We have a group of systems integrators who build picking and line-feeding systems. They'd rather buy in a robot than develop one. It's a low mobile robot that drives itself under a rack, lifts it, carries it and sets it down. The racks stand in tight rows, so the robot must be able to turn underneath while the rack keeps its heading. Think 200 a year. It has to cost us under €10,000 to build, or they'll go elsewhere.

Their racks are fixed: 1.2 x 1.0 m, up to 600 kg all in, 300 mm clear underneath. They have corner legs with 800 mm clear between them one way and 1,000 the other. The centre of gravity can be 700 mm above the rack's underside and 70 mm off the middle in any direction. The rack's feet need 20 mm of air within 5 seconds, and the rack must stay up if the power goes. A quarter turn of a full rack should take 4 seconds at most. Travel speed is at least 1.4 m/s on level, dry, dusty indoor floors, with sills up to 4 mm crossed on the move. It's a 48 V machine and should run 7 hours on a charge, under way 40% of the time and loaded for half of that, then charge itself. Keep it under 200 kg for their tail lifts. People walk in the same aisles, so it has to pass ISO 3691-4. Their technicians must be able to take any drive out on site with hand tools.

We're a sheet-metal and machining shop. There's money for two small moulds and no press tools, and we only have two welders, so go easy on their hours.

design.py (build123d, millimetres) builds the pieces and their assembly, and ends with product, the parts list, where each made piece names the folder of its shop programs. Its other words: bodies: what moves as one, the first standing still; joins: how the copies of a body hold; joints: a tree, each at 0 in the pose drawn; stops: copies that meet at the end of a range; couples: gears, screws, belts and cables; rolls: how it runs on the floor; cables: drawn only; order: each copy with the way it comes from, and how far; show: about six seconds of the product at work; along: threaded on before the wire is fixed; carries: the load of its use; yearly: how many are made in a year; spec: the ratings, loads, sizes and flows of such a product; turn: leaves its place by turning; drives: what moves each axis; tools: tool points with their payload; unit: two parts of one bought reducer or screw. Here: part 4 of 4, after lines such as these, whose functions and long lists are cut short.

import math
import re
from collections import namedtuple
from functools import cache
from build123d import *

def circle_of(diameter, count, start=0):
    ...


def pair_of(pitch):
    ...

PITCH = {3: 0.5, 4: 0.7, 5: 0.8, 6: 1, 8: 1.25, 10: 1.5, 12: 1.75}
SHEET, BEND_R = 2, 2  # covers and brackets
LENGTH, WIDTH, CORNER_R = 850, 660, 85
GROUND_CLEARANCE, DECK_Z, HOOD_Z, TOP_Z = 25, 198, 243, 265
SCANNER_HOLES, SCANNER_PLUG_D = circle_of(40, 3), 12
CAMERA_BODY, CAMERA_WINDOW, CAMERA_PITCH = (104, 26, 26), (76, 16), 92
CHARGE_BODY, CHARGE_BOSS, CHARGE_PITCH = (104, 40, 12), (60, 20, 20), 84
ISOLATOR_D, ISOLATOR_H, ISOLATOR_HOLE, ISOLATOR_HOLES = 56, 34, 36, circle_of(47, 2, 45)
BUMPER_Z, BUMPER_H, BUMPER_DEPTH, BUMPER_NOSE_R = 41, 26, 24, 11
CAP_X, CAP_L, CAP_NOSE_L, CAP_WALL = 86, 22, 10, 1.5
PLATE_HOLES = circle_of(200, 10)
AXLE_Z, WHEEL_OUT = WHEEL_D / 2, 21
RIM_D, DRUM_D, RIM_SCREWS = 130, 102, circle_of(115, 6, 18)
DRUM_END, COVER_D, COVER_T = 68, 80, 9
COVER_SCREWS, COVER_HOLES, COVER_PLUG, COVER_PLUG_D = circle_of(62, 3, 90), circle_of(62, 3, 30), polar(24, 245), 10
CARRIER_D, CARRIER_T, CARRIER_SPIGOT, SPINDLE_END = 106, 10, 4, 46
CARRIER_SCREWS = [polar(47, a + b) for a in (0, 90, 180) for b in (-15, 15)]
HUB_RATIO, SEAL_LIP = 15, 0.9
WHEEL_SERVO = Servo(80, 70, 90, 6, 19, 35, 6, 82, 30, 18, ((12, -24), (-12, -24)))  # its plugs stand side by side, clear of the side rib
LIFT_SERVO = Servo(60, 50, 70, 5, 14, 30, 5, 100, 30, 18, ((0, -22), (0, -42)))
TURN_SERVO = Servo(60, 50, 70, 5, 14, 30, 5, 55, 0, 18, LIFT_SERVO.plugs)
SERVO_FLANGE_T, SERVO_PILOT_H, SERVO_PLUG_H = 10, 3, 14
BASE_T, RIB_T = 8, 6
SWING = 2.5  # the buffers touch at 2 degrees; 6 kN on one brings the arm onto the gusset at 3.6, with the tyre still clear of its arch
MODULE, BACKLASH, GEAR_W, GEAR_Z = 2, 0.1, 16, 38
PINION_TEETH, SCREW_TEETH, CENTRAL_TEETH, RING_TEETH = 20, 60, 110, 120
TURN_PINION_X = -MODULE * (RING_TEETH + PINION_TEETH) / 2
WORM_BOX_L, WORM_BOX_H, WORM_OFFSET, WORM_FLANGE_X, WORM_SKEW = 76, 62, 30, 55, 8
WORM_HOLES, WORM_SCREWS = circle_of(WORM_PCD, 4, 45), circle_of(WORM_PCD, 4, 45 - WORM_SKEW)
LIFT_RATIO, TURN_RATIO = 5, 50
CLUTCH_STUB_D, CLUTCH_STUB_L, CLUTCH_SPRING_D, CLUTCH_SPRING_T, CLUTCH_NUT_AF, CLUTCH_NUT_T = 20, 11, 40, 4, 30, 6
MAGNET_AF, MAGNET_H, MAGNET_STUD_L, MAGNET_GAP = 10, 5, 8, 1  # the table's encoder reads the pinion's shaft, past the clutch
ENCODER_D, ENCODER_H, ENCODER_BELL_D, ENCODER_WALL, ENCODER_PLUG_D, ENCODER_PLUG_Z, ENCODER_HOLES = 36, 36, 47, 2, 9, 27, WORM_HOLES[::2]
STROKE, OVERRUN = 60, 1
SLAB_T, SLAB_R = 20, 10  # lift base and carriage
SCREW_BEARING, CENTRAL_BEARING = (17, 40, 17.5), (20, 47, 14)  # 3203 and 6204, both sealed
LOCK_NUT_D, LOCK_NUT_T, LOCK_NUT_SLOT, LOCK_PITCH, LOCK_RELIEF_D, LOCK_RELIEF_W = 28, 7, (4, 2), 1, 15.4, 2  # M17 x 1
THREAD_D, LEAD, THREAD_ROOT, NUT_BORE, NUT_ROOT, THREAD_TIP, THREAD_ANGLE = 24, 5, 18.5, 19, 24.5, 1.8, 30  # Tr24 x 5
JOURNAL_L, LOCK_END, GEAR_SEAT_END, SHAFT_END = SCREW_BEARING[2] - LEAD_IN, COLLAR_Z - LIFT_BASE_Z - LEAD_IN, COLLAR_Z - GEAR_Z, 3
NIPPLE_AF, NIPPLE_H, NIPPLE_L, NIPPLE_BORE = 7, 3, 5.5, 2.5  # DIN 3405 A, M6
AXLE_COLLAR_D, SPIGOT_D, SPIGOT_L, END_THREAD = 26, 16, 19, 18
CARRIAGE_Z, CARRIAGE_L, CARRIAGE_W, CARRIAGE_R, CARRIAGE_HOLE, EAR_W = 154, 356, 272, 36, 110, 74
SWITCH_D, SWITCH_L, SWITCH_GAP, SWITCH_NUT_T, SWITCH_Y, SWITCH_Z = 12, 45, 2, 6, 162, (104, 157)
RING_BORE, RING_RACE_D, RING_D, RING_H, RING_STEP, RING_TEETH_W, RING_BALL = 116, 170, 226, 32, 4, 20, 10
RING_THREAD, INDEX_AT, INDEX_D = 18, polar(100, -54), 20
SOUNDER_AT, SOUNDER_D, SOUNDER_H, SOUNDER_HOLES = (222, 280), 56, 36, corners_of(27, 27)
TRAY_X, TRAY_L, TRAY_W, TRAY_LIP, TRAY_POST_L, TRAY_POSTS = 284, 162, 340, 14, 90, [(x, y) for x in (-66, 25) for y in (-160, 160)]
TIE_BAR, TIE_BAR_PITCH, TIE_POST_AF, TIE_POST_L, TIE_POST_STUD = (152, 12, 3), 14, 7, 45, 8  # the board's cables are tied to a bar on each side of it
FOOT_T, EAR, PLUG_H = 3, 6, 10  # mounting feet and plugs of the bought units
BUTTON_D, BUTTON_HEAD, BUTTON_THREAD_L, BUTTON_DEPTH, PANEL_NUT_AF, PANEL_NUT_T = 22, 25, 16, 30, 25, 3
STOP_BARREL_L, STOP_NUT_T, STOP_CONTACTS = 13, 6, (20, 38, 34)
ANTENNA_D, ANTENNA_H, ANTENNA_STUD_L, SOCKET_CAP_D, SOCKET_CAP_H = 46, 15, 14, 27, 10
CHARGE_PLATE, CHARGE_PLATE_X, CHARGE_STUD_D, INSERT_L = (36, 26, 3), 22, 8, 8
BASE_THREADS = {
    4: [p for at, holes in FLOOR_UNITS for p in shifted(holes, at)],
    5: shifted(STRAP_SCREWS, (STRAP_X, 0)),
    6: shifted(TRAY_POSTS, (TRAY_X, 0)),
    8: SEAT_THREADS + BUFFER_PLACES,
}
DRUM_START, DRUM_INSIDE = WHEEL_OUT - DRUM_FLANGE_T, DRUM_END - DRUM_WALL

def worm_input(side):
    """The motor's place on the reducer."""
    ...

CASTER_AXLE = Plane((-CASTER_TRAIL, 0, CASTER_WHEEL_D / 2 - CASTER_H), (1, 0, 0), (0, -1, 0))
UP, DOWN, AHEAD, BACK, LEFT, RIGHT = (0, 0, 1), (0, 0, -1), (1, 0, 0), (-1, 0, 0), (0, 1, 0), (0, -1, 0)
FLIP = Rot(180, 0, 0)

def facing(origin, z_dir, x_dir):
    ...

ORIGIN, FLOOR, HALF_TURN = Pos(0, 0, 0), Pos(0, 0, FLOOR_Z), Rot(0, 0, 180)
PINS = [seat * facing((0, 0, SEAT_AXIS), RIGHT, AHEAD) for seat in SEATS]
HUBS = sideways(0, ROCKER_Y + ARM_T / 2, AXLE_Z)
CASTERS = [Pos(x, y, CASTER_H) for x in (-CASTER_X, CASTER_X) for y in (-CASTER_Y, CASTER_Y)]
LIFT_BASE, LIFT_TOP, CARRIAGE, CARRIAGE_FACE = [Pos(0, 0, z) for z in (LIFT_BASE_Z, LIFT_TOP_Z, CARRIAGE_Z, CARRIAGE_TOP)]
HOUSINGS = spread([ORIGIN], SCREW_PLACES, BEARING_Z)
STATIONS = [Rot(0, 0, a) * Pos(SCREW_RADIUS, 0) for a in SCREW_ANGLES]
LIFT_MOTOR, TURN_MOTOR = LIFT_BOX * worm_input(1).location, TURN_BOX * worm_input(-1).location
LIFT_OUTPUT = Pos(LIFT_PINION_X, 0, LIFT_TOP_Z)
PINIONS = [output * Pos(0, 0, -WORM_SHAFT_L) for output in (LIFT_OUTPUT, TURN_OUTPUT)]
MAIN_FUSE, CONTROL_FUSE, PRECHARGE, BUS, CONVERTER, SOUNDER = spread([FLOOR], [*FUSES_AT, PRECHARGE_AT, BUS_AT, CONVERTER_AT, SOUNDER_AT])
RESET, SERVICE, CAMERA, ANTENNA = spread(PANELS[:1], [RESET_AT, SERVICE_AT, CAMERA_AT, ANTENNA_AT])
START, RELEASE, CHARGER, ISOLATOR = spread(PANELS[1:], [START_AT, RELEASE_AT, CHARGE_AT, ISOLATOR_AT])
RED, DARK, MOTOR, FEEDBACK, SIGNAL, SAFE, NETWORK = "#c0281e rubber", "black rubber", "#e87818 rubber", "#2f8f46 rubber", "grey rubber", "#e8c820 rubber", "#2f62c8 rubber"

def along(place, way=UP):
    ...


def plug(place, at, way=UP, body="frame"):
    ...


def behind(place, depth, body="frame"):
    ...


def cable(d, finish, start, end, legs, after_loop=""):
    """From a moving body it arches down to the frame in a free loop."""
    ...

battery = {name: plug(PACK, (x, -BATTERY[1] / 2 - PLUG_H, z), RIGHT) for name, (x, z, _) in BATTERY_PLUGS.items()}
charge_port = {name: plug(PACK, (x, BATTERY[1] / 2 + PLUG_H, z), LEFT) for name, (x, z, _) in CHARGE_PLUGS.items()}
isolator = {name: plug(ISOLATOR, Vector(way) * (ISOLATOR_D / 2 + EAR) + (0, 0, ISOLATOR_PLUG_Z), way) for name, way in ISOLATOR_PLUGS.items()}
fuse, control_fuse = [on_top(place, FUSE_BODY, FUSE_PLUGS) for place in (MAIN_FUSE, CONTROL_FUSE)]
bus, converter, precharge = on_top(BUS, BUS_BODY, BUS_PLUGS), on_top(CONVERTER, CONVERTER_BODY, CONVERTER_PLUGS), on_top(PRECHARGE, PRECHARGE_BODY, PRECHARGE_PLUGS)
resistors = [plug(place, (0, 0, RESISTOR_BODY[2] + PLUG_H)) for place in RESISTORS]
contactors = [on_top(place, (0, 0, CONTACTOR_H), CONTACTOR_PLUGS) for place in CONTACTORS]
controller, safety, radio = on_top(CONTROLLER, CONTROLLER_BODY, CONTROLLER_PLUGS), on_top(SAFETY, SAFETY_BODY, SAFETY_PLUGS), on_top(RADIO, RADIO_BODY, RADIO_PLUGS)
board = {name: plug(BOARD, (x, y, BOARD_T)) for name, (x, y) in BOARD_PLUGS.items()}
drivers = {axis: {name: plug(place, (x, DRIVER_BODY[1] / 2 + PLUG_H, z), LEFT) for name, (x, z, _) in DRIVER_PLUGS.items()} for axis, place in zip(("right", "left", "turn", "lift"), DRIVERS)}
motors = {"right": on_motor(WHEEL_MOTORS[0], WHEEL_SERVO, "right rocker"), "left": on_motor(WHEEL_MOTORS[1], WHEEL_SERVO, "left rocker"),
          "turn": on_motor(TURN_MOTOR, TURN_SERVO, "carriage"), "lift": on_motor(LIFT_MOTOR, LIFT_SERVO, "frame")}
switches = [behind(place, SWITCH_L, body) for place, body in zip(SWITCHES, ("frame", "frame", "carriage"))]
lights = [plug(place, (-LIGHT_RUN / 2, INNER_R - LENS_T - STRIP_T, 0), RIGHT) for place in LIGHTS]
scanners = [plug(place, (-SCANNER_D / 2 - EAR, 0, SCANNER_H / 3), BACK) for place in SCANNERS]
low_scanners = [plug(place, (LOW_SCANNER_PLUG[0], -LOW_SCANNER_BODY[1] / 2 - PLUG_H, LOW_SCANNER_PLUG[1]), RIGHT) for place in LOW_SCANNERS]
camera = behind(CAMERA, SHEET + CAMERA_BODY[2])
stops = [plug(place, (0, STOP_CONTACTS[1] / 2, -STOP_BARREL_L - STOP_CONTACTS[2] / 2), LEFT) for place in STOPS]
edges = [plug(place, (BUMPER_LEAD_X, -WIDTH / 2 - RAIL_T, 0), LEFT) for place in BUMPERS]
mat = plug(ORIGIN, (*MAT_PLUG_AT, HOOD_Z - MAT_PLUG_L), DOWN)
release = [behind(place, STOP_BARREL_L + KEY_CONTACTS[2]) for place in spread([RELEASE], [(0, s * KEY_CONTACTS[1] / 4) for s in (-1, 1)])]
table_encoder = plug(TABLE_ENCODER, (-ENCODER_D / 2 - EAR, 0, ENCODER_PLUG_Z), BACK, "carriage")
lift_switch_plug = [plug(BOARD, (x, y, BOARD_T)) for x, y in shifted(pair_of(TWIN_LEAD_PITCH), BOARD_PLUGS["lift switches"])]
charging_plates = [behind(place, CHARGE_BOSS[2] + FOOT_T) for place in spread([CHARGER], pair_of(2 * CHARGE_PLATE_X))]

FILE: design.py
# Rails
#   48 V live: battery, 51.2 V, 100 A peak; through the 80 A fuse and the isolator, on 10 mm2; charged with 20 A from the rear plates
#     the lead from fuse to isolator lies in a loop, so that the rear panel draws out with it on
#   48 V drives: behind two contactors in series, 45 A rated; fused ways of the bus block feed the four drivers
#     the first contactor closes, the precharge relay fills the drivers' 4 mF through 22 ohms across the second (2.7 A at most), and that closes 0.5 s later
#     above 60 V each wheel's driver chops its share of a stop, 480 J and 0.5 kW at first, into its own 3 ohm resistor
#   24 V: converter, 6 A, on the live rail through the 10 A fuse beside the isolator; the interface board hands it on through a fuse for each plug:
#     2 A to controller and safety controller, 0.5 A to each driver and the sounder, 0.25 A to each light and switch; the converter's 6 A opens any of them
#     power latch: the converter runs only while its on-contact is closed, by the start button, by the battery on the charger, or by the board's relay
#     the board lets go after a long press of start, or when the robot has parked with a tenth of the charge; at 0.1 W that tenth lasts a month
#   5 V: step-down converter on the interface board, 0.3 A, for its microcontroller and CAN
#   the bus block's three poles are minus, the drives' plus, and the live plus from the 10 A fuse
# Motors: each has its own driver (20 A, 30 A peak); the orange cable carries phases and the 48 V brake, the green one the encoder
#   right and left wheel 750 W with brake, lift 600 W with brake, turn 200 W; a second green cable brings the turn driver the table's encoder
#   a grey cable brings each driver CAN, 24 V, and two channels each of safe stop 1 and safe torque off, which the interface board passes straight through
#   brake release: the rear key switch joins the live pole and minus, by a contact each, to the floating release input of both wheel drivers, 0.5 A, and the robot can be pushed
#     it needs only the isolator on; one stuck contact or shorted core releases nothing, and its two opening contacts keep the drives off while the key is turned
# Safety controller, yellow cables: both stop buttons, both edges, the mat, the key switch, the low scanners' outputs, field inputs and supply, the reset button, and the encoders of wheels and lift
#   its outputs hold the coils of contactors and precharge relay, safe stop 1 and safe torque off; at each start it tries the brakes against the motors
#   a stop opens safe stop 1, and the drivers slow down by themselves, without CAN; at standstill, or as soon as an encoder lags 50 ms behind the ramp, it cuts them, and the brakes fall in
#   the drivers' ramp is 0.1 g, and 0.07 with a rack; the controller sets it, and lifts only when both wheel drivers have confirmed it; the safety controller picks the ramp that it watches by the lift's encoder
#   the low scanners see a foot or a person lying ahead or behind; it picks their fields by speed and direction: 2.8 m at full speed, 0.2 m under a rack or at the charger, where it allows 0.3 m/s
#   the mat covers the hood, whose top reaches over the deck and the corner scanners; 25 N on it stop lift and turntable, the lift within 1.3 mm and 130 N on a hand, and the lift rises again
#     it is muted over the last 2 mm of lowering, where the gap is under 6
# Interface board, grey cables: lift down and up switches, turntable zero switch, start button, battery data, sounder, four lights
#   all its plugs latch, plugs of one size have one pin-out, each CAN plug has a TVS array, and the cables are tied to the two tie bars
#   the flag covers the down switch below 4 mm and leaves the up switch above 57 mm; the encoder counts the rest
# Controller, blue cables with data and supply: both corner scanners, which only navigate, depth camera, radio, service socket, interface board
# Each cable is a sheath of several cores with a plug or lug at each end; these and the cable ties are not drawn
cables = [
    cable(7, RED, battery["plus"], fuse["in"], "y-187 x-362z66 yz102 z"),
    cable(7, RED, fuse["out"], isolator["in"], "z118 xy-20 y-63z61 y z"),
    cable(7, RED, isolator["out"], contactors[0]["in"], "y-226 x-324z152 x-81 x-28y-261 x72 xy z"),
    cable(7, RED, contactors[0]["out"], contactors[1]["in"], "z169 x z"),
    cable(7, RED, contactors[1]["out"], bus["plus"], "z128 x185y x z"),
    cable(4, RED, contactors[1]["tap"], precharge["in"], "z117 xy z"),
    cable(4, RED, precharge["out"], bus["precharge"], "z101 x211y-315 x236y z"),
    cable(7, DARK, battery["minus"], bus["minus"], "y-194 y-220z131 x-246y-237z153 x-82 x-28y-269 x46 x109y x z"),
    cable(4, RED, isolator["tap"], control_fuse["in"], "+20 xy z"),
    cable(4, RED, control_fuse["out"], bus["tap"], "z87 x-350y-28z133 y-220 x-277z151 x-79 x-26y-255 x180 xy z"),
    cable(5, RED, release[0], bus["release"], "x-346 y-226z159 x-272z164 x-83z158 x-23y-256 x183 xy z"),
    cable(6, RED, charging_plates[0], charge_port["plus"], "x-366 x-342y196z139 xz y"),
    cable(6, DARK, charging_plates[1], charge_port["minus"], "x-356 y183z133 xz y"),
    cable(8, DARK, bus["lift"], drivers["lift"]["supply"], "z151 x240z186 x206y-186z206 y185 xyz197 z"),
    cable(8, DARK, bus["left"], drivers["left"]["supply"], "z179 x202y-217z198 y216z196 x116y244 xy z"),
    cable(8, DARK, bus["right"], drivers["right"]["supply"], "z164 x181y-254z188 xyz208 z"),
    cable(6, DARK, bus["turn"], drivers["turn"]["supply"], "z129 x219z189 xy z"),
    cable(5, DARK, bus["converter"], converter["in"], "z99 x279y-199z202 x301y-182 y202 x258y250z169 xyz96 z"),
    cable(5, DARK, converter["out"], board["supply"], "z110 xy229z152 y188z179 y z"),
    cable(5, DARK, drivers["right"]["resistor"], resistors[0], "z206 xy-177z185 z89 y-110 z"),
    cable(5, DARK, drivers["left"]["resistor"], resistors[1], "z181 x114y234z195 x172y198 x200z217 xy181z173 z91 y z"),
    cable(8, MOTOR, motors["right"][0], drivers["right"]["motor"], "z170"),
    cable(5, FEEDBACK, motors["right"][1], drivers["right"]["encoder"], "z170"),
    cable(8, MOTOR, motors["left"][0], drivers["left"]["motor"], "z164"),
    cable(5, FEEDBACK, motors["left"][1], drivers["left"]["encoder"], "z170"),
    cable(6, MOTOR, motors["turn"][0], drivers["turn"]["motor"], "+91 z148", "z109 y-250 z189 y-204 x150 xy z"),
    cable(5, FEEDBACK, motors["turn"][1], drivers["turn"]["encoder"], "+99 z148", "z108 x-138y-250 z195 y-197 x-80z186 x150 xy z"),
    cable(4, FEEDBACK, table_encoder, drivers["turn"]["speed"], "+20 y-42z85 y-100 z124 y-166 z148", "z108 y-249 z197 x55y-209 x88 xy z"),
    cable(8, MOTOR, motors["lift"][0], drivers["lift"]["motor"], "+101 z212 xy z"),
    cable(5, FEEDBACK, motors["lift"][1], drivers["lift"]["encoder"], "+103 y182z187 x73y240z185 x193z192 x206y z"),
    cable(5, SIGNAL, drivers["right"]["control"], board["right"], "z199 xy-159z179 y z"),
    cable(5, SIGNAL, drivers["left"]["control"], board["left"], "z190 xy160z179 y z"),
    cable(5, SIGNAL, drivers["turn"]["control"], board["turn"], "z187 x246y-188 xy-167z179 y z"),
    cable(5, SIGNAL, drivers["lift"]["control"], board["lift"], "z190 x255y191 x276z179 x290y70 xy z"),
    cable(4, SAFE, edges[0], safety["front edge"], "y-312 z172 x151 y-242 z212 x y112z213 z"),
    cable(5, SAFE, stops[0], safety["front stop"], "z192 xy-57 y48 yz204 z"),
    cable(4, SAFE, mat, safety["mat"], "z215 x-280 z157 x-125 x78y256 xy226z206 y z"),
    cable(5, SAFE, low_scanners[0], safety["front low scanner"], "y-208 z188 x280 xyz202 z"),
    cable(4, SAFE, edges[1], safety["rear edge"], "y309 z159 y273 x62 xy233z203 y z"),
    cable(5, SAFE, stops[1], safety["rear stop"], "z199 x-319y238z160 x-89 x-60z164 x27z158 xy250z209 y z"),
    cable(5, SAFE, release[1], safety["release"], "x-345 y-210 x-256 x-218z152 x-73 x-27y-242 x59 x129z229 x y z"),
    cable(5, SAFE, low_scanners[1], safety["rear low scanner"], "y209 z157 x-311y234 x-82 x-4y268 x91 xy236z211 xy z"),
    cable(4, SAFE, behind(RESET, BUTTON_DEPTH), safety["reset"], "x364 z186 x305 xyz197 z"),
    cable(4, SAFE, drivers["right"]["speed"], safety["right speed"], "z224 x y z"),
    cable(4, SAFE, drivers["left"]["speed"], safety["left speed"], "z180 y230z224 xy222 y z"),
    cable(4, SAFE, drivers["lift"]["speed"], safety["lift speed"], "z198 x y z"),
    cable(5, SAFE, board["safety"], safety["board"], "z157 x258z xz195 y z"),
    cable(4, SAFE, contactors[0]["coil"], safety["first coil"], "z157 xy-224z209 y z"),
    cable(4, SAFE, contactors[1]["coil"], safety["second coil"], "z161 xy-164z202 y z"),
    cable(4, SAFE, precharge["coil"], safety["precharge"], "z162 x246y-170z207 xy z"),
    cable(4, SIGNAL, switches[2], board["zero"], "z116 y-110 x-47z124 y-172 z148", "z108 y-208 x-61y-238z138 x290 xy-163z178 y z"),
    cable(4, SIGNAL, switches[0], lift_switch_plug[0], "x196 x204y118z178 xy z"),
    cable(4, SIGNAL, switches[1], lift_switch_plug[1], "x198 x244z178 xy z"),
    cable(4, SIGNAL, behind(START, BUTTON_DEPTH), board["start"], "x-353 y214 x-79z153 x-33y244 xy261 x259y199z194 y94z178 x262y72 xy z"),
    cable(4, SIGNAL, charge_port["data"], board["battery"], "y208 x-94 x4y242z153 x240 xy200z189 x269y89z178 xy z"),
    cable(4, SIGNAL, plug(SOUNDER, (0, 0, SOUNDER_H + PLUG_H)), board["sounder"], "z163 x309y230z178 y50 xy z"),
    cable(4, SIGNAL, lights[0], board["front left light"], "y304 x308z164 x324y200z178 y60 xy z"),
    cable(4, SIGNAL, lights[1], board["rear left light"], "x-353 x-300y240z153 x-70 x-40y274 x251 x304y225z178 y60 xy z"),
    cable(4, SIGNAL, lights[2], board["rear right light"], "y-311 y-296z165 x-292y-240 x-84z159 x113y-277z178 x284y-219 x326y-158 y-21 xy z"),
    cable(4, SIGNAL, lights[3], board["front right light"], "x406 x384z178 xy z"),
    cable(5, NETWORK, scanners[0], controller["front scanner"], "x286 y114z204 x250y z"),
    cable(5, NETWORK, scanners[1], controller["rear scanner"], "x-294 x-241y-215z168 x-200z154 x-77 x-25y-249 x86 y-247z187 xz219 y z"),
    cable(5, NETWORK, board["controller"], controller["board"], "z191 xyz199 z"),
    cable(5, NETWORK, camera, controller["camera"], "x368 x357z187 x302y-69 xyz217 z"),
    cable(5, NETWORK, radio["data"], controller["radio"], "z191 x314y54 xyz212 z"),
    cable(3, DARK, behind(ANTENNA, ANTENNA_STUD_L), radio["aerial"], "x383 z178 xy z"),
    cable(5, NETWORK, behind(SERVICE, BUTTON_DEPTH), controller["service"], "x359 y-101z x271z199 xy z"),
]


def made(folder, material, finish, **more):
    return {"folder": folder, "material": material, "finish": finish, **more}


def bought(name, material, finish, grams, threads=None):
    return {"bought": name, "material": material, "finish": finish, "grams": grams, **({"threads": threads} if threads else {})}


def standard(name, finish="zinc steel"):
    return {"bought": name, "finish": finish}


def threads(d, points, start, end, pitch=None, male=False, place=ORIGIN):
    return [{"male": male, "d": d, "pitch": pitch or PITCH[d], "from": list((place * Pos(x, y, start)).position), "to": list((place * Pos(x, y, end)).position)} for x, y in points]


def servo_pieces(name, label, servo, grams):
    parts = {"case": ("aluminium", "black paint", 0.55), "rotor": ("steel", "bright steel", 0.25), "brake": ("steel", "dark grey paint", 0.15), "encoder": ("PA6", "black plastic", 0.05)}
    return {f"{name} {part}": bought(label, material, finish, round(grams * share)) for part, (material, finish, share) in parts.items() if part != "brake" or servo.brake}


def worm_pieces(name, label, side, output_grams, more_holes=(), shaft_hole=None):
    holes = threads(6, WORM_HOLES, 0, SERVO_FLANGE_T) + threads(LIFT_SERVO.screw, circle_of(LIFT_SERVO.pcd, 4, 45), 0, SERVO_FLANGE_T + 2, place=worm_input(side).location)
    return {f"{name} housing": bought(label, "aluminium", "#2f62a8 paint", 750, [*holes, *more_holes]), f"{name} output": bought(label, "steel", "bright steel", output_grams, shaft_hole),
            f"{name} worm": bought(label, "steel", "bright steel", 120)}


def sets(name, per, *which):
    """The copies of a piece that comes in sets of per; sets count from 0."""
    return [f"{name}-{per * k + i + 1}" for k in which for i in range(per)]


def each(name, count):
    return sets(name, count, 0)


def one_of(k, *names):
    return [f"{name}-{k + 1}" for name in names]


def put(names, way=None, travel=60, **more):
    return {"put": [names] if isinstance(names, str) else names, **({"from": list(way), "travel": travel} if way else {}), **more}


def group(name, *steps):
    return {"group": name, "steps": list(steps)}


def hinge(name, on, moves, place, **more):
    return {"name": name, "type": "hinge", "on": on, "moves": moves, "at": list(place.position), "axis": along(place), **more}


S355, S235, DC01, C45, ALLOY = "structural steel S355", "mild steel S235", "steel DC01", "steel C45", "alloy steel 42CrMo4"
AL6061, AL5052 = "aluminium 6061-T6", "aluminium 5052-H32"
FRAME_GREY, ORANGE, BLACK, CHAMPAGNE = "#2b2b2e paint", "#f8440f paint", "#141416 paint", "#dcbc9c paint"
HUB_REDUCER = "planetary hub reducer 15:1, 100 N m, 5 kN radial"
CASTER = "twin-wheel swivel caster 80 mm, polyurethane, 250 kg"
SLEWING_RING = "slewing ring 116 x 244 x 32, 120 outer teeth module 2, sealed, 120 kN axial"
PAIRED_BEARING = "double-row angular contact ball bearing 3203-2RS, 17 x 40 x 17.5, 13 kN axial either way"
BUFFER = "polyurethane buffer 40 x 16, 95 Shore A, on a plate with M8 stud"
STOP_BUTTON = "emergency stop button 22 mm, low 36 mm head, twist release, 2 NC"
KEY_SWITCH = "key switch 22 mm, 2 positions, maintained, key held while turned, 2 NO + 2 positive-opening NC, 60 V DC 2 A"
SHAFT_ENCODER = "contactless multiturn absolute encoder 36 mm, 14 bit, SSI, 5 V, with bell flange and M6 magnet carrier"
CHARGING_BLOCK, ISOLATOR_SWITCH = "charging contact block, 2 poles, 60 A", "battery isolator switch 80 V 150 A"
SIDES, WAYS = ("right", "left"), (RIGHT, LEFT)
CORNERS = ("rear right", "rear left", "front right", "front left")
CENTRE = [(0, 0)]

pieces = {
    "Base plate": made("base_plate", S355, FRAME_GREY),
    "Side rib": made("side_rib", S355, FRAME_GREY),
    "Cross rib": made("cross_rib", S355, FRAME_GREY),
    "Gusset": made("gusset", S355, FRAME_GREY),
    "Side kerb": made("side_kerb", S235, FRAME_GREY),
    "End kerb": made("end_kerb", S235, FRAME_GREY),
    "Lift post": made("lift_post", S235, FRAME_GREY),
    "Pivot seat": made("pivot_seat", AL6061, "aluminium"),
    "Pivot pin": made("pivot_pin", ALLOY, "ground steel"),
    "Pivot boss": made("pivot_boss", S355, BLACK),
    "Rocker arm": made("rocker_arm", S355, BLACK),
    "Caster beam": made("caster_beam", "structural steel S690", BLACK),
    "Caster pad": made("caster_pad", S355, BLACK),
    "Wheel rim": made("wheel_rim", AL6061, "aluminium"),
    "Tyre": made("tyre", "TPU", "#f6ee30 plastic"),  # 92 Shore A, injection-moulded over the blasted and primed rim, which a spigot centres by its bore; the tread is then turned
    "Lift base": made("lift_base", AL6061, "aluminium"),
    "Bearing housing": made("bearing_housing", C45, "blackened steel"),
    "Lift screw": made("lift_screw", C45, "bright steel", threads=threads(SCREW_BEARING[0], CENTRE, -LOCK_END, -JOURNAL_L - LOCK_RELIEF_W, LOCK_PITCH, True)),
    "Lift nut": made("lift_nut", "phosphor bronze", "bronze"),
    "Screw gear": made("screw_gear", C45, "steel"),
    "Central gear": made("central_gear", C45, "steel"),
    "Pinion": made("pinion", C45, "steel"),
    "Gear axle": made("gear_axle", C45, "bright steel"),
    "Guide post": made("guide_post", "hardened shaft steel", "ground steel"),
    "Stop sleeve": made("stop_sleeve", "acetal (POM)", "white plastic"),
    "Stop cap": made("stop_cap", C45, "zinc steel"),
    "Carriage": made("carriage", AL6061, "aluminium", threads=threads(SWITCH_D, [INDEX_AT], 0, SLAB_T, 1)),
    "Gear shield": made("gear_shield", DC01, "zinc steel"),
    "Cable anchor": made("cable_anchor", DC01, "zinc steel"),
    "Switch bracket": made("switch_bracket", DC01, "zinc steel"),
    "Switch flag": made("switch_flag", DC01, "zinc steel"),
    "Gear guard": made("gear_guard", "ABS", "black plastic"),
    "Turntable spacer": made("turntable_spacer", AL6061, "black anodised aluminium"),
    "Top plate": made("top_plate", AL6061, BLACK),
    "Wall half": made("wall_half", DC01, ORANGE),
    "Rim flange": made("rim_flange", S235, ORANGE),
    "Front light lens": made("light_lens", "acrylic", "#20f5b8 plastic"),
    "Rear light lens": made("light_lens", "acrylic", "white plastic"),
    "Deck": made("deck", AL5052, BLACK),
    "Hood band": made("hood_band", AL5052, BLACK),
    "Hood top": made("hood_top", AL5052, BLACK),
    "Front panel": made("front_panel", DC01, BLACK),
    "Rear panel": made("rear_panel", DC01, BLACK),
    "Bumper rail": made("bumper_rail", "aluminium 6063-T6", "aluminium"),
    "Bumper cap": made("bumper_cap", "PA12", "#2a2624 plastic"),

    "Scanner bracket": made("scanner_bracket", S355, "zinc steel"),
    "Cable trough": made("cable_trough", DC01, "zinc steel"),
    "Cable bridge": made("cable_bridge", DC01, "zinc steel"),
    "Battery strap": made("battery_strap", DC01, "zinc steel"),
    "Electronics tray": made("electronics_tray", DC01, "zinc steel"),
    "Interface board": made("interface_board", "FR4", "green plastic"),
    "Wheel housing": made("wheel_housing", DC01, ORANGE),
    "Short kerb": made("short_kerb", S235, FRAME_GREY),
    "Beam boss": made("beam_boss", S355, BLACK),
    "Tie bar": made("tie_bar", AL5052, "aluminium"),

    "Hub carrier": bought(HUB_REDUCER, "steel", "blackened steel", 1300, threads(6, CARRIER_SCREWS, 0, CARRIER_T)),
    "Hub sun shaft": bought(HUB_REDUCER, "steel", "bright steel", 150),
    "Hub drum": bought(HUB_REDUCER, "steel", CHAMPAGNE, 1200, threads(5, RIM_SCREWS, WHEEL_OUT, DRUM_START) + threads(4, COVER_SCREWS, DRUM_END, DRUM_INSIDE)),
    "Hub bearing inner ring": bought(HUB_REDUCER, "bearing steel", "ground steel", 60),
    "Hub bearing outer ring": bought(HUB_REDUCER, "bearing steel", "ground steel", 70),
    "Hub seal": bought(HUB_REDUCER, "rubber NBR", "black rubber", 15),
    "Hub cover": bought(HUB_REDUCER, "aluminium", CHAMPAGNE, 115),
    "Oil plug": bought(HUB_REDUCER, "PA6", "#5fe6f0 plastic", 1),
    **servo_pieces("Wheel motor", "brushless servo motor 48 V 750 W, 2.39 N m, 3000 rpm, with 1.6 N m stopping brake, 1 kJ a stop, and safety encoder", WHEEL_SERVO, 2900),
    **servo_pieces("Lift motor", "brushless servo motor 48 V 600 W, 1.91 N m, 3000 rpm, with 1.5 N m brake and absolute safety encoder", LIFT_SERVO, 2000),
    **servo_pieces("Turn motor", "brushless servo motor 48 V 200 W, 0.64 N m, 3000 rpm, with encoder", TURN_SERVO, 1000),
    **worm_pieces("Lift reducer", "worm reducer size 30, 5:1, 18 N m", 1, 380),
    **worm_pieces("Turn reducer", "worm reducer size 30, 50:1, 17 N m, self-locking, with slip clutch set to 34 N m", -1, 470,
                  threads(6, ENCODER_HOLES, WORM_BOX_H, WORM_BOX_H - SERVO_FLANGE_T), threads(6, CENTRE, WORM_BOX_H + CLUTCH_STUB_L, WORM_BOX_H)),
    "Table encoder": bought(SHAFT_ENCODER, "aluminium", "black anodised aluminium", 75),
    "Encoder magnet": bought(SHAFT_ENCODER, "stainless steel 304", "stainless steel", 5, threads(6, CENTRE, 0, -MAGNET_STUD_L, male=True)),
    "Slewing inner ring": bought(SLEWING_RING, "bearing steel", "ground steel", 2400),
    "Slewing outer ring": bought(SLEWING_RING, "bearing steel", "blackened steel", 4300, threads(6, PLATE_HOLES, RING_H, RING_H - RING_THREAD)),
    "Caster plate": bought(CASTER, "steel", "zinc steel", 400),
    "Caster fork": bought(CASTER, "steel", "zinc steel", 400),
    "Caster wheels": bought(CASTER, "polyurethane", "#b4442c plastic", 380),
    "Screw bearing inner ring": bought(PAIRED_BEARING, "bearing steel", "ground steel", 30),
    "Screw bearing outer ring": bought(PAIRED_BEARING, "bearing steel", "ground steel", 66),
    "Central bearing inner ring": standard("BEARING 6204", "ground steel"),
    "Central bearing outer ring": standard("BEARING 6204", "ground steel"),
    "Lock nut": bought("self-locking slotted shaft nut M17 x 1, 28 x 7", C45, "zinc steel", 18, threads(SCREW_BEARING[0], CENTRE, 0, -LOCK_NUT_T, LOCK_PITCH)),
    "Grease nipple": bought("funnel grease nipple M6, DIN 3405 A", "mild steel", "zinc steel", 1.8, threads(6, CENTRE, 0, -NIPPLE_L, male=True)),
    "Ball bush": bought("linear ball bush 25 x 40 x 59, flanged, 980 N, 1570 N static", "bearing steel", "ground steel", 340),
    "Pivot bush": bought("flanged composite bush 20 x 23 x 16.5, flange 30", "mild steel strip with sintered bronze and PTFE lining", "tin-plated steel", 16),
    "Buffer": bought(BUFFER, "TPU", "#d8a020 plastic", 21),
    "Buffer stud": bought(BUFFER, "mild steel", "zinc steel", 23, threads(8, CENTRE, 0, -BASE_T, male=True)),
    "Screw key": bought("parallel key DIN6885 A 5 x 5 x 12, steel C45", C45, "bright steel", 2),
    "Pinion key": bought("parallel key DIN6885 A 5 x 5 x 25, steel C45", C45, "bright steel", 5),
    "Screw circlip": bought("shaft circlip DIN 471 14 x 1, groove 13.4 x 1.1", "spring steel", "blackened spring steel", 0.7) | {"flexible": True},
    "Axle circlip": bought("shaft circlip DIN 471 20 x 1.2, groove 19 x 1.3", "spring steel", "blackened spring steel", 1.3) | {"flexible": True},

    "Battery": bought("lithium iron phosphate battery 51.2 V 20 Ah, with protection board, thermistors, shunt, fused and switched charge port, and a contact that closes on the charger", "steel", "#3a4a66 paint", 10500),
    "Battery pad": bought("self-adhesive firm foam pad 50 x 30 x 6", "EPDM foam", "black rubber", 2),
    "Main fuse": bought("bolt-down fuse 80 V 80 A in a covered holder", "PA6", "black plastic", 110),
    "Control fuse": bought("cartridge fuse 10 x 38, 80 V 10 A, in a covered holder", "PA6", "black plastic", 90),
    "Isolator body": bought(ISOLATOR_SWITCH, "PA6", "black plastic", 150, threads(4, ISOLATOR_HOLES, -SHEET, -SHEET - INSERT_L)),
    "Isolator knob": bought(ISOLATOR_SWITCH, "PA6", "red plastic", 12),
    "Contactor": bought("sealed DC contactor 100 A, coil 24 V with economiser, 1.7 W, with mirror contact", "PA6", "#d8d8d0 plastic", 190),
    "Precharge relay": bought("precharge module 80 V: relay with coil 24 V 1 W, and resistor 22 ohms 25 W", "PA6", "black plastic", 60),
    "Brake resistor": bought("aluminium-housed resistor 3 ohms 100 W, 2 kJ pulse", "aluminium", "gold anodised aluminium", 115),
    "Bus block": bought("three-pole distribution block 80 V 125 A, covered, with fused ways and two terminals for the brake release", "PA6", "grey plastic", 210),
    "Converter": bought("isolated DC converter 48 V to 24 V, 150 W, switched on by a floating contact, 0.1 W when off", "aluminium", "aluminium", 300),
    "Servo driver": bought("servo driver 48 V, 20 A, 30 A peak, CANopen, two-channel safe stop 1 and safe torque off, braking chopper, second encoder port, safe brake output with floating release input", "aluminium", "#30343a paint", 330),
    "Thermal pad": bought("thermal pad 88 x 118 x 0.5", "silicone", "#9ab0d0 rubber", 12),
    "Controller": bought("fanless navigation controller 24 V 20 W, with inertial unit and Ethernet switch", "aluminium", "#3c3f45 paint", 900),
    "Safety controller": bought("two-channel safety controller 24 V 4 W, with three encoder inputs and field switching", "PC", "yellow plastic", 280),
    "Radio": bought("Wi-Fi client 24 V 3 W", "aluminium", "#d0d0d0 paint", 110),
    "Antenna": bought("Wi-Fi puck antenna, M12 stud", "ABS", "black plastic", 35, threads(SWITCH_D, CENTRE, 0, -ANTENNA_STUD_L, 1, True)),
    "Sounder": bought("voice sounder 24 V 5 W", "ABS", "black plastic", 120),
    "Scanner": bought("navigation laser scanner 270 degrees, 24 V 4 W, Ethernet and supply on one plug", "PC", "#0c0c0e plastic", 220, threads(4, SCANNER_HOLES, 0, INSERT_L)),
    "Low scanner": bought("safety laser scanner 80 x 80 x 86, type 3, PL d, switched fields to 3 m, 24 V 4 W", "PC", "#0c0c0e plastic", 600),
    "Safety mat": bought("self-adhesive pressure-sensitive switching mat 3 thick, cut to outline, live to its edge, trips at 25 N, four-wire with plug", "rubber NBR", "#141416 rubber", 880),
    "Depth camera": bought("depth camera 0.3 to 5 m, 3 W", "aluminium", "#44464c paint", 110, threads(4, pair_of(CAMERA_PITCH), -SHEET, -SHEET - INSERT_L)),
    "Inductive switch": bought("inductive proximity switch M12 x 1, 24 V, range 4 mm", "brass", "nickel", 25, threads(SWITCH_D, CENTRE, 0, -SWITCH_L, 1, True)),
    "Light strip": bought("addressable LED strip in a self-adhesive PVC sleeve, 24 V 2 W", "PVC", "white plastic", 12),
    "Safety edge": bought("pressure-sensitive safety edge 26 x 24 with contact strip, 1280 long", "rubber EPDM", "#262322 rubber", 490),
    "Stop button body": bought(STOP_BUTTON, "PA6", "yellow plastic", 14, threads(BUTTON_D, CENTRE, 0, -STOP_BARREL_L, 1.5, True)),
    "Stop button head": bought(STOP_BUTTON, "PA6", "red plastic", 14),
    "Stop button nut": bought(STOP_BUTTON, "PA6", "grey plastic", 4, threads(BUTTON_D, CENTRE, -SHEET, -SHEET - STOP_NUT_T, 1.5)),
    "Stop button contacts": bought(STOP_BUTTON, "PA6", "grey plastic", 28),
    "Release switch": bought(KEY_SWITCH, "zinc", "chrome", 36, threads(BUTTON_D, CENTRE, -SHEET, -STOP_BARREL_L, 1.5, True)),
    "Release switch nut": bought(KEY_SWITCH, "PA6", "grey plastic", 4, threads(BUTTON_D, CENTRE, -SHEET, -SHEET - STOP_NUT_T, 1.5)),
    "Release switch contacts": bought(KEY_SWITCH, "PA6", "grey plastic", 40),
    "Push button": bought("ring-lit momentary button M22 with plug, 2 NO, 60 V DC 2 A", "stainless steel 304", "stainless steel", 34, threads(BUTTON_D, CENTRE, 0, -BUTTON_THREAD_L, 1, True)),
    "Service socket": bought("RJ45 panel socket M22 with cap", "PA6", "black plastic", 20, threads(BUTTON_D, CENTRE, 0, -BUTTON_THREAD_L, 1, True)),
    "Charging block": bought(CHARGING_BLOCK, "PA6", "black plastic", 80, threads(4, pair_of(CHARGE_PITCH), 0, INSERT_L)),
    "Charging plate": bought(CHARGING_BLOCK, "copper", "copper", 40),

    "Grommet": bought("rubber grommet, hole 8, bore 4, for 2 mm sheet", "rubber EPDM", "black rubber", 0.4),
    "Panel nut": bought("lock nut M22 x 1", "brass", "nickel", 5, threads(BUTTON_D, CENTRE, 0, PANEL_NUT_T, 1)),
    "Tray post": bought("male-female hexagon standoff M6 x 90 + 8, 10 across flats", "mild steel", "zinc steel", 60, threads(6, CENTRE, 0, -BASE_T, male=True) + threads(6, CENTRE, TRAY_POST_L, TRAY_POST_L - END_THREAD)),
    "Tie post": bought("male-female hexagon standoff M4 x 45 + 8, 7 across flats", "brass", "nickel", 16, threads(4, CENTRE, 0, -TIE_POST_STUD, male=True) + threads(4, CENTRE, TIE_POST_L, TIE_POST_L - INSERT_L)),
    "End washer": bought("hardened heavy washer DIN 6340 M8, 23 x 4", C45, "blackened steel", 11),
    "Switch nut": standard("ISO4035 M12x1"),
    "Clinch nut": standard("CLINCH M4"),
    "Tray nut": standard("CLINCH M4"),
    "Board standoff": standard("STANDOFF M3x8"),
    "Dowel": standard("ISO2338 8x24", "ground steel"),
    "Seat dowel": standard("ISO2338 6x16", "ground steel"),
    "Grease plug": standard("ISO4026 M4x4", "blackened steel"),
    "Pin set screw": standard("ISO4026 M6x10", "blackened steel"),
    "Pinion set screw": standard("ISO4026 M5x6", "blackened steel"),
    "Stop cap screw": standard("ISO10642 M8x20"),
    "Rail screw": standard("ISO10642 M4x12"),
    "Guard screw": standard("ISO7380 M4x12"),
    "Deck screw": standard("ISO7380 M4x6", "blackened steel"),
    **{f"{name} screw": standard("ISO7380 M4x8", "blackened steel") for name in ("Panel", "Fitting", "Trough", "Bridge", "Shield", "Tie bar")},
    **{f"{name} screw": standard(f"ISO4762 {size}", "blackened steel") for name, size in {
        "Seat": "M8x25", "Caster": "M8x16", "Cover": "M4x10", "Carrier": "M6x30", "Rim": "M5x45", "Wheel motor": "M6x20", "Lift base": "M10x35",
        "Housing": "M6x20", "End": "M8x20", "Small motor": "M5x20", "Reducer": "M6x20", "Switch bracket": "M5x12", "Nut": "M6x25", "Ball bush": "M5x10",
        "Flag": "M4x10", "Anchor": "M4x10", "Ring": "M8x35", "Plate": "M6x65", "Driver": "M4x10", "Floor": "M4x10", "Strap": "M5x10", "Scanner bracket": "M5x10",
        "Scanner": "M4x10", "Tray": "M6x12", "Unit": "M4x8", "Board": "M3x6", "Encoder": "M6x12"}.items()},
}


def hub_unit(k):
    return one_of(k, "Hub carrier", "Hub sun shaft", "Hub drum", "Hub seal", "Hub cover", "Oil plug") + sets("Hub bearing inner ring", 2, k) + sets("Hub bearing outer ring", 2, k)


def servo_unit(name, k=0):
    return [f"{piece}-{k + 1}" for piece in pieces if piece.startswith(name) and not piece.endswith("screw")]


def caster_steps(k):
    return [put(one_of(k, "Caster plate", "Caster fork", "Caster wheels"), DOWN), put(sets("Caster screw", 4, k), DOWN, 80)]


def bush_steps(k):
    return [put(f"Pivot bush-{2 * k + 1}", along(PINS[k])), put(f"Pivot bush-{2 * k + 2}", along(PINS[k], DOWN))]


def rocker_steps(k):
    out, inward = WAYS[k], WAYS[1 - k]
    return [
        group(f"{SIDES[k]} wheel", put(f"Wheel rim-{k + 1}"), put(f"Tyre-{k + 1}", in_place="poured")),
        group(f"{SIDES[k]} rocker", put(f"Rocker arm-{k + 1}"), put(f"Pivot boss-{k + 1}", out), put(f"Caster pad-{k + 1}", DOWN), *bush_steps(k), *caster_steps(k),
              put(hub_unit(k), out), put(sets("Cover screw", 3, k), out), put(sets("Carrier screw", 6, k), inward),
              put(f"@{SIDES[k]} wheel", out), put(sets("Rim screw", 6, k), out)),
        put(f"@{SIDES[k]} rocker", UP, 200),
        put(f"Pivot pin-{k + 1}", out, 110),
        put(servo_unit("Wheel motor", k), path=[[0, 150 * inward[1], 0], [0, 0, 200]]),
        put(sets("Wheel motor screw", 4, k), inward, 150),
    ]


def gearmotor(k, name, motor):
    return group(f"{name} drive", put(servo_unit(f"{name} reducer")), put(servo_unit(f"{name} motor"), along(motor, DOWN)), put(sets("Small motor screw", 4, k), along(motor, DOWN), 160),
                 put(f"Pinion key-{k + 1}", along(PINIONS[k], AHEAD)), put(f"Pinion-{k + 1}", along(PINIONS[k], DOWN)), put(f"Pinion set screw-{k + 1}", along(PINIONS[k], AHEAD)))


def screw_steps(k):
    return [group(f"screw {k + 1}", put(f"Lift screw-{k + 1}"), put(one_of(k, "Screw bearing inner ring", "Screw bearing outer ring"), DOWN), put(f"Lock nut-{k + 1}", DOWN)),
            group(f"nut {k + 1}", put(f"Lift nut-{k + 1}"), put(f"Grease plug-{k + 1}", along(STATIONS[k], AHEAD), 20))]


def wall_steps(k):
    inward = WAYS[1 - k]
    return [
        group(f"{SIDES[k]} wall", put(f"Wall half-{k + 1}"), put(f"Rim flange-{k + 1}", UP), put(f"Wheel housing-{k + 1}", inward),
              put(sets("Clinch nut", 2, 2 * k), (AHEAD, BACK)[k], 20), put(sets("Clinch nut", 2, 2 * k + 1), (BACK, AHEAD)[k], 20),
              put(f"Front light lens-{k + 1}", (-1, inward[1], 0)), put(f"Rear light lens-{k + 1}", (1, inward[1], 0)),
              put(f"Light strip-{2 * k + 1}", (-1, inward[1], 0)), put(f"Light strip-{2 * k + 2}", (1, inward[1], 0)), put(f"Grommet-{k + 1}", WAYS[k], 20)),
        put(f"@{SIDES[k]} wall", WAYS[k], 360),
    ]


def bumper_steps(k):
    out, screws = (AHEAD, BACK)[k], sets("Rail screw", 8, k)
    return [put(f"Bumper rail-{k + 1}", out, 340), put(screws[:2], WAYS[k]), put(screws[2:4], WAYS[1 - k]), put(screws[4:], out),
            put(f"Safety edge-{k + 1}", out, 360), put(f"Bumper cap-{2 * k + 1}", WAYS[k]), put(f"Bumper cap-{2 * k + 2}", WAYS[1 - k])]


def stop_steps(k, out, inward):
    return [put(one_of(k, "Stop button body", "Stop button head"), out), put(f"Stop button nut-{k + 1}", inward), put(f"Stop button contacts-{k + 1}", inward)]


FRAME_PARTS = each("Side rib", 2) + each("Cross rib", 2) + each("Gusset", 2) + each("Side kerb", 4) + each("End kerb", 2) + each("Short kerb", 2) + each("Lift post", 4)
BOSSES = each("Pivot boss", 2) + ["Beam boss-1"]
WHEEL_RATED = 2.39 * HUB_RATIO * 0.94  # N m
WHEEL_PEAK = int(WHEEL_RATED * 30 / 20)  # N m, at the driver's 30 A
LIFT_RATED = 1.91 * LIFT_RATIO * 0.87 * SCREW_TEETH / PINION_TEETH * 0.95 * 2 * math.pi * 0.35 / (LEAD / 1000)  # N
TURN_RATED = 17 * RING_TEETH / PINION_TEETH * 0.97  # N m, the reducer's limit

product = {
    "name": "Lifting autonomous mobile robot, 600 kg",
    "yearly": 200,
    "pieces": pieces,
    "bodies": {
        "frame": ["Base plate-1"],
        **{f"{side} rocker": one_of(k, "Rocker arm", "Pivot boss", "Caster pad", "Caster plate", "Hub carrier", "Wheel motor case", "Wheel motor brake", "Wheel motor encoder")
           + sets("Pivot bush", 2, k) + sets("Caster screw", 4, k) + sets("Carrier screw", 6, k) + sets("Wheel motor screw", 4, k) + sets("Hub bearing inner ring", 2, k) for k, side in enumerate(SIDES)},
        **{f"{side} wheel": one_of(k, "Hub drum", "Hub seal", "Hub cover", "Oil plug", "Wheel rim", "Tyre") + sets("Hub bearing outer ring", 2, k) + sets("Cover screw", 3, k) + sets("Rim screw", 6, k) for k, side in enumerate(SIDES)},
        **{f"{side} rotor": one_of(k, "Wheel motor rotor", "Hub sun shaft") for k, side in enumerate(SIDES)},
        "beam": ["Caster beam-1", "Beam boss-1"] + sets("Pivot bush", 2, 2) + sets("Caster pad", 2, 1) + sets("Caster plate", 2, 1) + sets("Caster screw", 8, 1),
        **{f"{corner} fork": one_of(k, "Caster fork") for k, corner in enumerate(CORNERS)},
        **{f"{corner} caster": one_of(k, "Caster wheels") for k, corner in enumerate(CORNERS)},
        "carriage": ["Carriage-1", "Switch flag-1", "Cable anchor-1", "Slewing inner ring-1", "Turn reducer housing-1", "Turn motor case-1", "Turn motor encoder-1", "Gear guard-1", "Inductive switch-3", "Switch nut-5"]
        + each("Lift nut", 4) + each("Grease plug", 4) + each("Grease nipple", 4) + each("Nut screw", 16) + each("Ball bush", 2) + each("Ball bush screw", 8) + each("Flag screw", 2) + each("Dowel", 2) + each("Ring screw", 8)
        + each("Anchor screw", 2) + each("Guard screw", 3) + sets("Small motor screw", 4, 1) + sets("Reducer screw", 4, 1) + ["Table encoder-1"] + each("Encoder screw", 2),
        **{f"screw {k + 1}": one_of(k, "Lift screw", "Screw gear", "Screw key", "Screw circlip", "Screw bearing inner ring", "Lock nut") for k in range(4)},
        "central gear": ["Central gear-1", "Central bearing outer ring-1"],
        "lift pinion": one_of(0, "Pinion", "Pinion key", "Pinion set screw") + ["Lift reducer output-1"],
        "lift rotor": ["Lift motor rotor-1", "Lift reducer worm-1"],
        "turntable": ["Top plate-1", "Turntable spacer-1", "Slewing outer ring-1"] + each("Plate screw", 10),
        "turn pinion": one_of(1, "Pinion", "Pinion key", "Pinion set screw") + ["Turn reducer output-1", "Encoder magnet-1"],
        "turn rotor": ["Turn motor rotor-1", "Turn reducer worm-1"],
    },
    "joins": [
        *[[part, "Base plate-1", "weld"] for part in FRAME_PARTS],  # MAG fillets; the kerbs have theirs on the inner side only
        *[[f"Cross rib-{i}", f"Side rib-{k}", "weld"] for i in (1, 2) for k in (1, 2)],
        *[[f"Gusset-{k}", f"Side rib-{k}", "weld"] for k in (1, 2)],
        *[[boss, arm, "weld"] for boss, arm in zip(BOSSES, ("Rocker arm-1", "Rocker arm-2", "Caster beam-1"))],  # the beam's boss has one fillet of 6, round its shoulder
        *[[f"Caster pad-{k + 1}", arm, "weld"] for k, arm in enumerate(("Rocker arm-1", "Rocker arm-2", "Caster beam-1", "Caster beam-1"))],  # fillets of 4 behind the beam, clear of the threads
        *[[f"{part}-{k}", f"Wall half-{k}", "weld"] for part in ("Rim flange", "Wheel housing") for k in (1, 2)],  # TIG stitches from inside
        ["Hood band-1", "Deck-1", "weld"], ["Hood top-1", "Hood band-1", "weld"],  # TIG: the band to the deck, ground smooth, then the top from inside, through the deck's opening
        *[[f"Pivot bush-{k + 1}", BOSSES[k // 2], "press"] for k in range(6)],
        *[[dowel, "Base plate-1", "press"] for dowel in each("Seat dowel", 6)],
        *[[f"Tyre-{k}", f"Wheel rim-{k}", "overmould"] for k in (1, 2)],  # bonded, and keyed in two grooves and six dimples
        *[[f"Wheel motor rotor-{k}", f"Hub sun shaft-{k}", "press"] for k in (1, 2)],
        *[[f"Buffer-{k}", f"Buffer stud-{k}", "glue"] for k in range(1, 7)],  # bonded to its plate by its maker
        *[[f"{name} motor rotor-1", f"{name} reducer worm-1", "press"] for name in ("Lift", "Turn")],
        *[[f"Screw bearing inner ring-{k}", f"Lift screw-{k}", "press"] for k in (1, 2, 3, 4)],
        ["Central bearing outer ring-1", "Central gear-1", "press"],
        *[[plate, "Charging block-1", "press"] for plate in each("Charging plate", 2)],
        *[[dowel, "Slewing inner ring-1", "press"] for dowel in each("Dowel", 2)],
        *[[f"Clinch nut-{k + 1}", f"Wall half-{k // 4 + 1}", "press"] for k in range(8)],
        *[[nut, "Electronics tray-1", "press"] for nut in each("Tray nut", 8)],
        *[[standoff, "Electronics tray-1", "press"] for standoff in each("Board standoff", 4)],
        *[[f"{end} light lens-{k}", f"Wall half-{k}", "glue"] for end in ("Front", "Rear") for k in (1, 2)],  # acrylic foam tape, drawn without its thickness
        *[[f"Light strip-{k + 1}", f"{('Front', 'Rear')[k % 2]} light lens-{k // 2 + 1}", "glue"] for k in range(4)],  # clear tape
        *[[sleeve, "Lift base-1", "rests"] for sleeve in each("Stop sleeve", 2)],  # captive on its post, under the carriage
        *[[pad, "Battery strap-1", "glue"] for pad in each("Battery pad", 2)],
        ["Safety mat-1", "Hood top-1", "glue"],
        *[[f"Grommet-{k}", f"Wall half-{k}", "snap"] for k in (1, 2)],
        *[[f"Safety edge-{k}", f"Bumper rail-{k}", "snap"] for k in (1, 2)],
        *[[f"Bumper cap-{k + 1}", f"Safety edge-{k // 2 + 1}", "glue"] for k in range(4)],
    ],
    "joints": [
        # rockers and beam swing freely, and the floor sets them
        *[hinge(f"{side} rocker", "frame", f"{side} rocker", PINS[k], range=[-SWING, SWING], holds_by="load") for k, side in enumerate(SIDES)],
        hinge("beam", "frame", "beam", PINS[2], range=[-SWING, SWING], holds_by="load"),
        *[hinge(f"{side} {part}", f"{side} rocker", f"{side} {part}", facing(HUBS[k].position, LEFT, AHEAD)) for k, side in enumerate(SIDES) for part in ("wheel", "rotor")],
        *[hinge(f"{corner} swivel", ("right rocker", "left rocker", "beam", "beam")[k], f"{corner} fork", CASTERS[k]) for k, corner in enumerate(CORNERS)],
        *[hinge(f"{corner} caster", f"{corner} fork", f"{corner} caster", CASTERS[k] * CASTER_AXLE.location * FLIP) for k, corner in enumerate(CORNERS)],
        {"name": "lift", "type": "slide", "on": "frame", "moves": "carriage", "at": [0, 0, CARRIAGE_Z], "axis": list(UP), "range": [-OVERRUN, STROKE + OVERRUN]},
        *[hinge(f"screw {k + 1}", "frame", f"screw {k + 1}", HOUSINGS[k]) for k in range(4)],
        hinge("central gear", "frame", "central gear", Pos(0, 0, GEAR_Z)),
        hinge("lift pinion", "frame", "lift pinion", LIFT_OUTPUT),
        hinge("lift rotor", "frame", "lift rotor", LIFT_MOTOR),
        hinge("turn", "carriage", "turntable", CARRIAGE_FACE),
        hinge("turn pinion", "carriage", "turn pinion", Pos(TURN_PINION_X, 0, CARRIAGE_Z)),
        hinge("turn rotor", "carriage", "turn rotor", TURN_MOTOR),
    ],
    "stops": [
        {"joint": "lift", "at": -OVERRUN, "between": ["Carriage-1", "Stop sleeve-1"]},
        {"joint": "lift", "at": STROKE + OVERRUN, "between": ["Ball bush-1", "Stop cap-1"]},
        *[{"joint": joint, "at": way * SWING, "between": [arm, f"Buffer-{2 * k + 1 + (way < 0)}"]}
          for k, (joint, arm) in enumerate((("right rocker", "Rocker arm-1"), ("left rocker", "Rocker arm-2"), ("beam", "Caster beam-1"))) for way in (-1, 1)],
    ],
    "couples": [
        *[{"follows": f"{side} rotor", "drive": f"{side} wheel", "ratio": -HUB_RATIO, "between": one_of(k, "Hub sun shaft", "Hub drum"), "unit": True} for k, side in enumerate(SIDES)],
        {"follows": "screw 1", "drive": "lift", "ratio": -360 / LEAD, "between": ["Lift screw-1", "Lift nut-1"]},
        {"follows": "central gear", "drive": "screw 1", "ratio": -SCREW_TEETH / CENTRAL_TEETH, "between": ["Central gear-1", "Screw gear-1"]},
        *[{"follows": f"screw {k}", "drive": "central gear", "ratio": -CENTRAL_TEETH / SCREW_TEETH, "between": [f"Screw gear-{k}", "Central gear-1"]} for k in (2, 3, 4)],
        {"follows": "lift pinion", "drive": "central gear", "ratio": -CENTRAL_TEETH / PINION_TEETH, "between": ["Pinion-1", "Central gear-1"]},
        {"follows": "lift rotor", "drive": "lift pinion", "ratio": LIFT_RATIO, "between": ["Lift reducer worm-1", "Lift reducer output-1"], "unit": True},
        {"follows": "turn pinion", "drive": "turn", "ratio": -RING_TEETH / PINION_TEETH, "between": ["Pinion-2", "Slewing outer ring-1"]},
        {"follows": "turn rotor", "drive": "turn pinion", "ratio": TURN_RATIO, "between": ["Turn reducer worm-1", "Turn reducer output-1"], "unit": True},
    ],
    "rolls": {"along": list(AHEAD), "wheels": [[f"{side} wheel", f"Tyre-{k + 1}"] for k, side in enumerate(SIDES)] + [[f"{corner} caster", f"Caster wheels-{k + 1}"] for k, corner in enumerate(CORNERS)]},
    "drives": [
        # The turn reducer's clutch slips at 200 N m on the table, above the 190 of a braked spin; the table's encoder turns with the pinion, and so reads any slip.
        *[{"joint": f"{side} wheel", "by": one_of(k, "Wheel motor case", "Wheel motor rotor"), "rated": int(WHEEL_RATED), "peak": WHEEL_PEAK, "speed": 3000 * 6 / HUB_RATIO, "brake": True} for k, side in enumerate(SIDES)],
        {"joint": "lift", "by": ["Lift motor case-1", "Lift motor rotor-1"], "rated": round(LIFT_RATED, -3), "peak": 20000, "speed": 16, "brake": True},
        {"joint": "turn", "by": ["Turn motor case-1", "Turn motor rotor-1"], "rated": int(TURN_RATED), "peak": 200, "speed": 60},
    ],
    "tools": [{"on": "Top plate-1", "at": [0, 0, TOP_Z], "payload_kg": 600}],
    "carries": [{"on": ["Top plate-1"], "newtons": 5900}],
    "cables": cables,
    # Every screw of the running gear, the lift and the turntable goes in with medium threadlocker.
    # The carriage is laid on gauge blocks and each screw is turned by hand until its nut bears; the central gear, meshed last, keeps that within 0.04 mm.
    # Threads and gears go in with lithium EP grease. Every 500 hours each nut is greased through the plate's lone hole, with plate and cover on.
    # With plate and cover off, the lift comes out whole after four screws and its plugs, and frees both drive motors.
    "order": [
        put("Base plate-1"), put(each("Lift post", 4), UP), put(each("Side rib", 2), UP), put(each("Cross rib", 2), UP, 160), put(each("Side kerb", 4) + each("End kerb", 2) + each("Short kerb", 2), UP), put(each("Gusset", 2), UP, 160),
        put(each("Seat dowel", 6), UP), put(each("Pivot seat", 3), UP, 160), put(each("Seat screw", 12), UP), *[put(one_of(k, "Buffer stud", "Buffer"), UP) for k in range(6)],
        *[step for k, out in enumerate(WAYS) for step in (put(sets("Thermal pad", 1, k, k + 2), UP, 150), put(sets("Servo driver", 1, k, k + 2), UP, 150), put(sets("Driver screw", 2, k, k + 2), out, 130))],
        put(["Main fuse-1", "Control fuse-1", "Precharge relay-1", "Bus block-1", "Converter-1", "Sounder-1"] + each("Contactor", 2) + each("Brake resistor", 2) + each("Low scanner", 2), UP, 160),
        put(each("Floor screw", len(BASE_THREADS[4])), UP, 160),
        *rocker_steps(0), *rocker_steps(1),
        group("beam", put("Caster beam-1"), put("Beam boss-1", AHEAD), put(sets("Caster pad", 2, 1), DOWN), *bush_steps(2), *caster_steps(2), *caster_steps(3)),
        put("@beam", UP, 200), put("Pivot pin-3", AHEAD, 150), put(each("Pin set screw", 3), UP),
        gearmotor(0, "Lift", LIFT_MOTOR), gearmotor(1, "Turn", TURN_MOTOR),
        group("slewing ring", put(["Slewing inner ring-1", "Slewing outer ring-1"]), put(each("Dowel", 2), DOWN)),
        group("carriage", put("Carriage-1"), put(each("Grease nipple", 4), UP), put(each("Ball bush", 2), UP), put(each("Ball bush screw", 8), UP), put("@Turn drive", DOWN), put(sets("Reducer screw", 4, 1), UP),
              put("Encoder magnet-1", DOWN), put("Table encoder-1", DOWN), put(each("Encoder screw", 2), DOWN),
              put("@slewing ring", UP), put(each("Ring screw", 8), UP),
              put("Inductive switch-3", DOWN), put("Switch nut-5", DOWN), put("Switch flag-1", DOWN), put(each("Flag screw", 2), DOWN), put("Cable anchor-1", DOWN), put(each("Anchor screw", 2), DOWN)),
        group("central gear", put("Central gear-1"), put(["Central bearing inner ring-1", "Central bearing outer ring-1"], DOWN)),
        group("switches", put("Switch bracket-1"), put(each("Inductive switch", 2), AHEAD), put(["Switch nut-1", "Switch nut-3"], BACK), put(["Switch nut-2", "Switch nut-4"], AHEAD)),
        *[step for k in range(4) for step in screw_steps(k)],
        group("lift", put("Lift base-1"), put([f"@screw {k + 1}" for k in range(4)], UP), put(each("Bearing housing", 4), UP, 170), put(each("Housing screw", 16), UP),
              put("Gear axle-1", DOWN), put("End washer-1", UP), put("End screw-1", UP),
              put(each("Guide post", 2), UP), put(["End washer-2", "End washer-3"], DOWN), put(["End screw-2", "End screw-3"], DOWN), put(each("Stop sleeve", 2), UP, 180),
              put("@Lift drive", UP, 200), put(sets("Reducer screw", 4, 0), DOWN),
              *[put(f"Screw key-{k + 1}", along(STATIONS[k], AHEAD), 10) for k in range(4)], put(each("Screw gear", 4), DOWN), put(each("Screw circlip", 4), DOWN),
              put(each("Gear shield", 2), UP, 180), put(each("Shield screw", 4), UP, 180), put("@switches", UP, 180), put(each("Switch bracket screw", 2), UP, 120),
              put("Cable anchor-2", UP), put(sets("Anchor screw", 2, 1), UP),
              *[put(f"@nut {k + 1}", UP, 110, lead=LEAD, at=list(STATIONS[k].position)) for k in range(4)],
              put("@carriage", UP, 160), put(each("Nut screw", 16), UP), put("@central gear", DOWN), put("Axle circlip-1", DOWN),
              put(each("Stop cap", 2), UP), put(each("Stop cap screw", 2), UP), put("Gear guard-1", UP, 80), put(each("Guard screw", 3), UP, 80)),
        put("@lift", UP, 220), put(each("Lift base screw", 4), UP, 180),
        *[step for k, out in enumerate(WAYS) for step in (put(f"Cable trough-{k + 1}", out, 150), put(sets("Trough screw", 2, k), out, 150))],
        *[step for k, out in enumerate(WAYS) for step in (put(f"Cable bridge-{k + 1}", UP, 100), put(sets("Bridge screw", 2, k), out, 150))],
        *[step for k in (0, 1) for step in (group(f"scanner {k + 1}", put(f"Scanner bracket-{k + 1}"), put(f"Scanner-{k + 1}", UP), put(sets("Scanner screw", 3, k), DOWN)),
                                            put(f"@scanner {k + 1}", UP, 100), put(sets("Scanner bracket screw", 2, k), WAYS[k], 40))],
        group("tray", put("Electronics tray-1"), put(each("Board standoff", 4) + each("Tray nut", 8), DOWN), put(["Controller-1", "Safety controller-1", "Radio-1", "Interface board-1"], UP), put(each("Unit screw", 4) + each("Board screw", 4), UP),
              put(each("Tie post", 4), UP), put(each("Tie bar", 2), UP), put(each("Tie bar screw", 4), UP)),
        put(each("Tray post", 4), UP, 160), put("@tray", UP, 140), put(each("Tray screw", 4), UP, 120),
        group("strap", put("Battery strap-1"), put(each("Battery pad", 2), DOWN, 180)),
        put("Battery-1", UP, 220), put("@strap", UP, 220), put(each("Strap screw", 4), UP, 220),
        *wall_steps(0), *wall_steps(1), *bumper_steps(0), *bumper_steps(1),
        group("front panel", put("Front panel-1"), *stop_steps(0, AHEAD, BACK), put(["Push button-1", "Service socket-1", "Antenna-1"], AHEAD),
              put(["Panel nut-1", "Panel nut-2", "Switch nut-6"], BACK), put("Depth camera-1", BACK), put(sets("Fitting screw", 2, 0), AHEAD)),
        group("rear panel", put("Rear panel-1"), *stop_steps(1, BACK, AHEAD), put(["Push button-2", "Release switch-1"], BACK), put(["Panel nut-3", "Release switch nut-1"], AHEAD), put("Release switch contacts-1", AHEAD),
              put(["Isolator body-1", "Isolator knob-1"], AHEAD), put(sets("Fitting screw", 2, 1), BACK), put(["Charging block-1"] + each("Charging plate", 2), BACK), put(sets("Fitting screw", 2, 2), AHEAD)),
        put("@front panel", AHEAD, 90), put(sets("Panel screw", 4, 0), AHEAD), put("@rear panel", BACK, 90), put(sets("Panel screw", 4, 1), BACK),
        group("cover", put("Deck-1"), put("Hood band-1", UP), put("Hood top-1", UP), put("Safety mat-1", UP)),
        put("@cover", UP, 80), put(each("Deck screw", 18), UP),
        put("Turntable spacer-1", UP), put("Top plate-1", UP), put(each("Plate screw", 10), UP, 80),
    ],
    "show": [
        {"light": True, "seconds": 0.3},
        {"move": {"roll": 400}, "seconds": 1.3},
        {"move": {"lift": STROKE}, "seconds": 1.5},
        {"move": {"turn": 90}, "seconds": 1.3},
        {"move": {"roll": 0, "turn": 0}, "seconds": 1.5},
        {"move": {"lift": 0}, "seconds": 1},
    ],
    "spec": {
        "size": [LENGTH + 2 * BUMPER_DEPTH, WIDTH + 2 * (BUMPER_DEPTH + CAP_WALL), TOP_Z],
        "grams": 150000,
        "volts": 48,
        "run_hours": 7,  # on 90% of the pack, under way 40% of the time and loaded for half of that: 130 W
        "loads": [{"on": "Top plate-1", "newtons": 5900, "way": list(DOWN), "at": [0, 0, TOP_Z]}],
    },
}
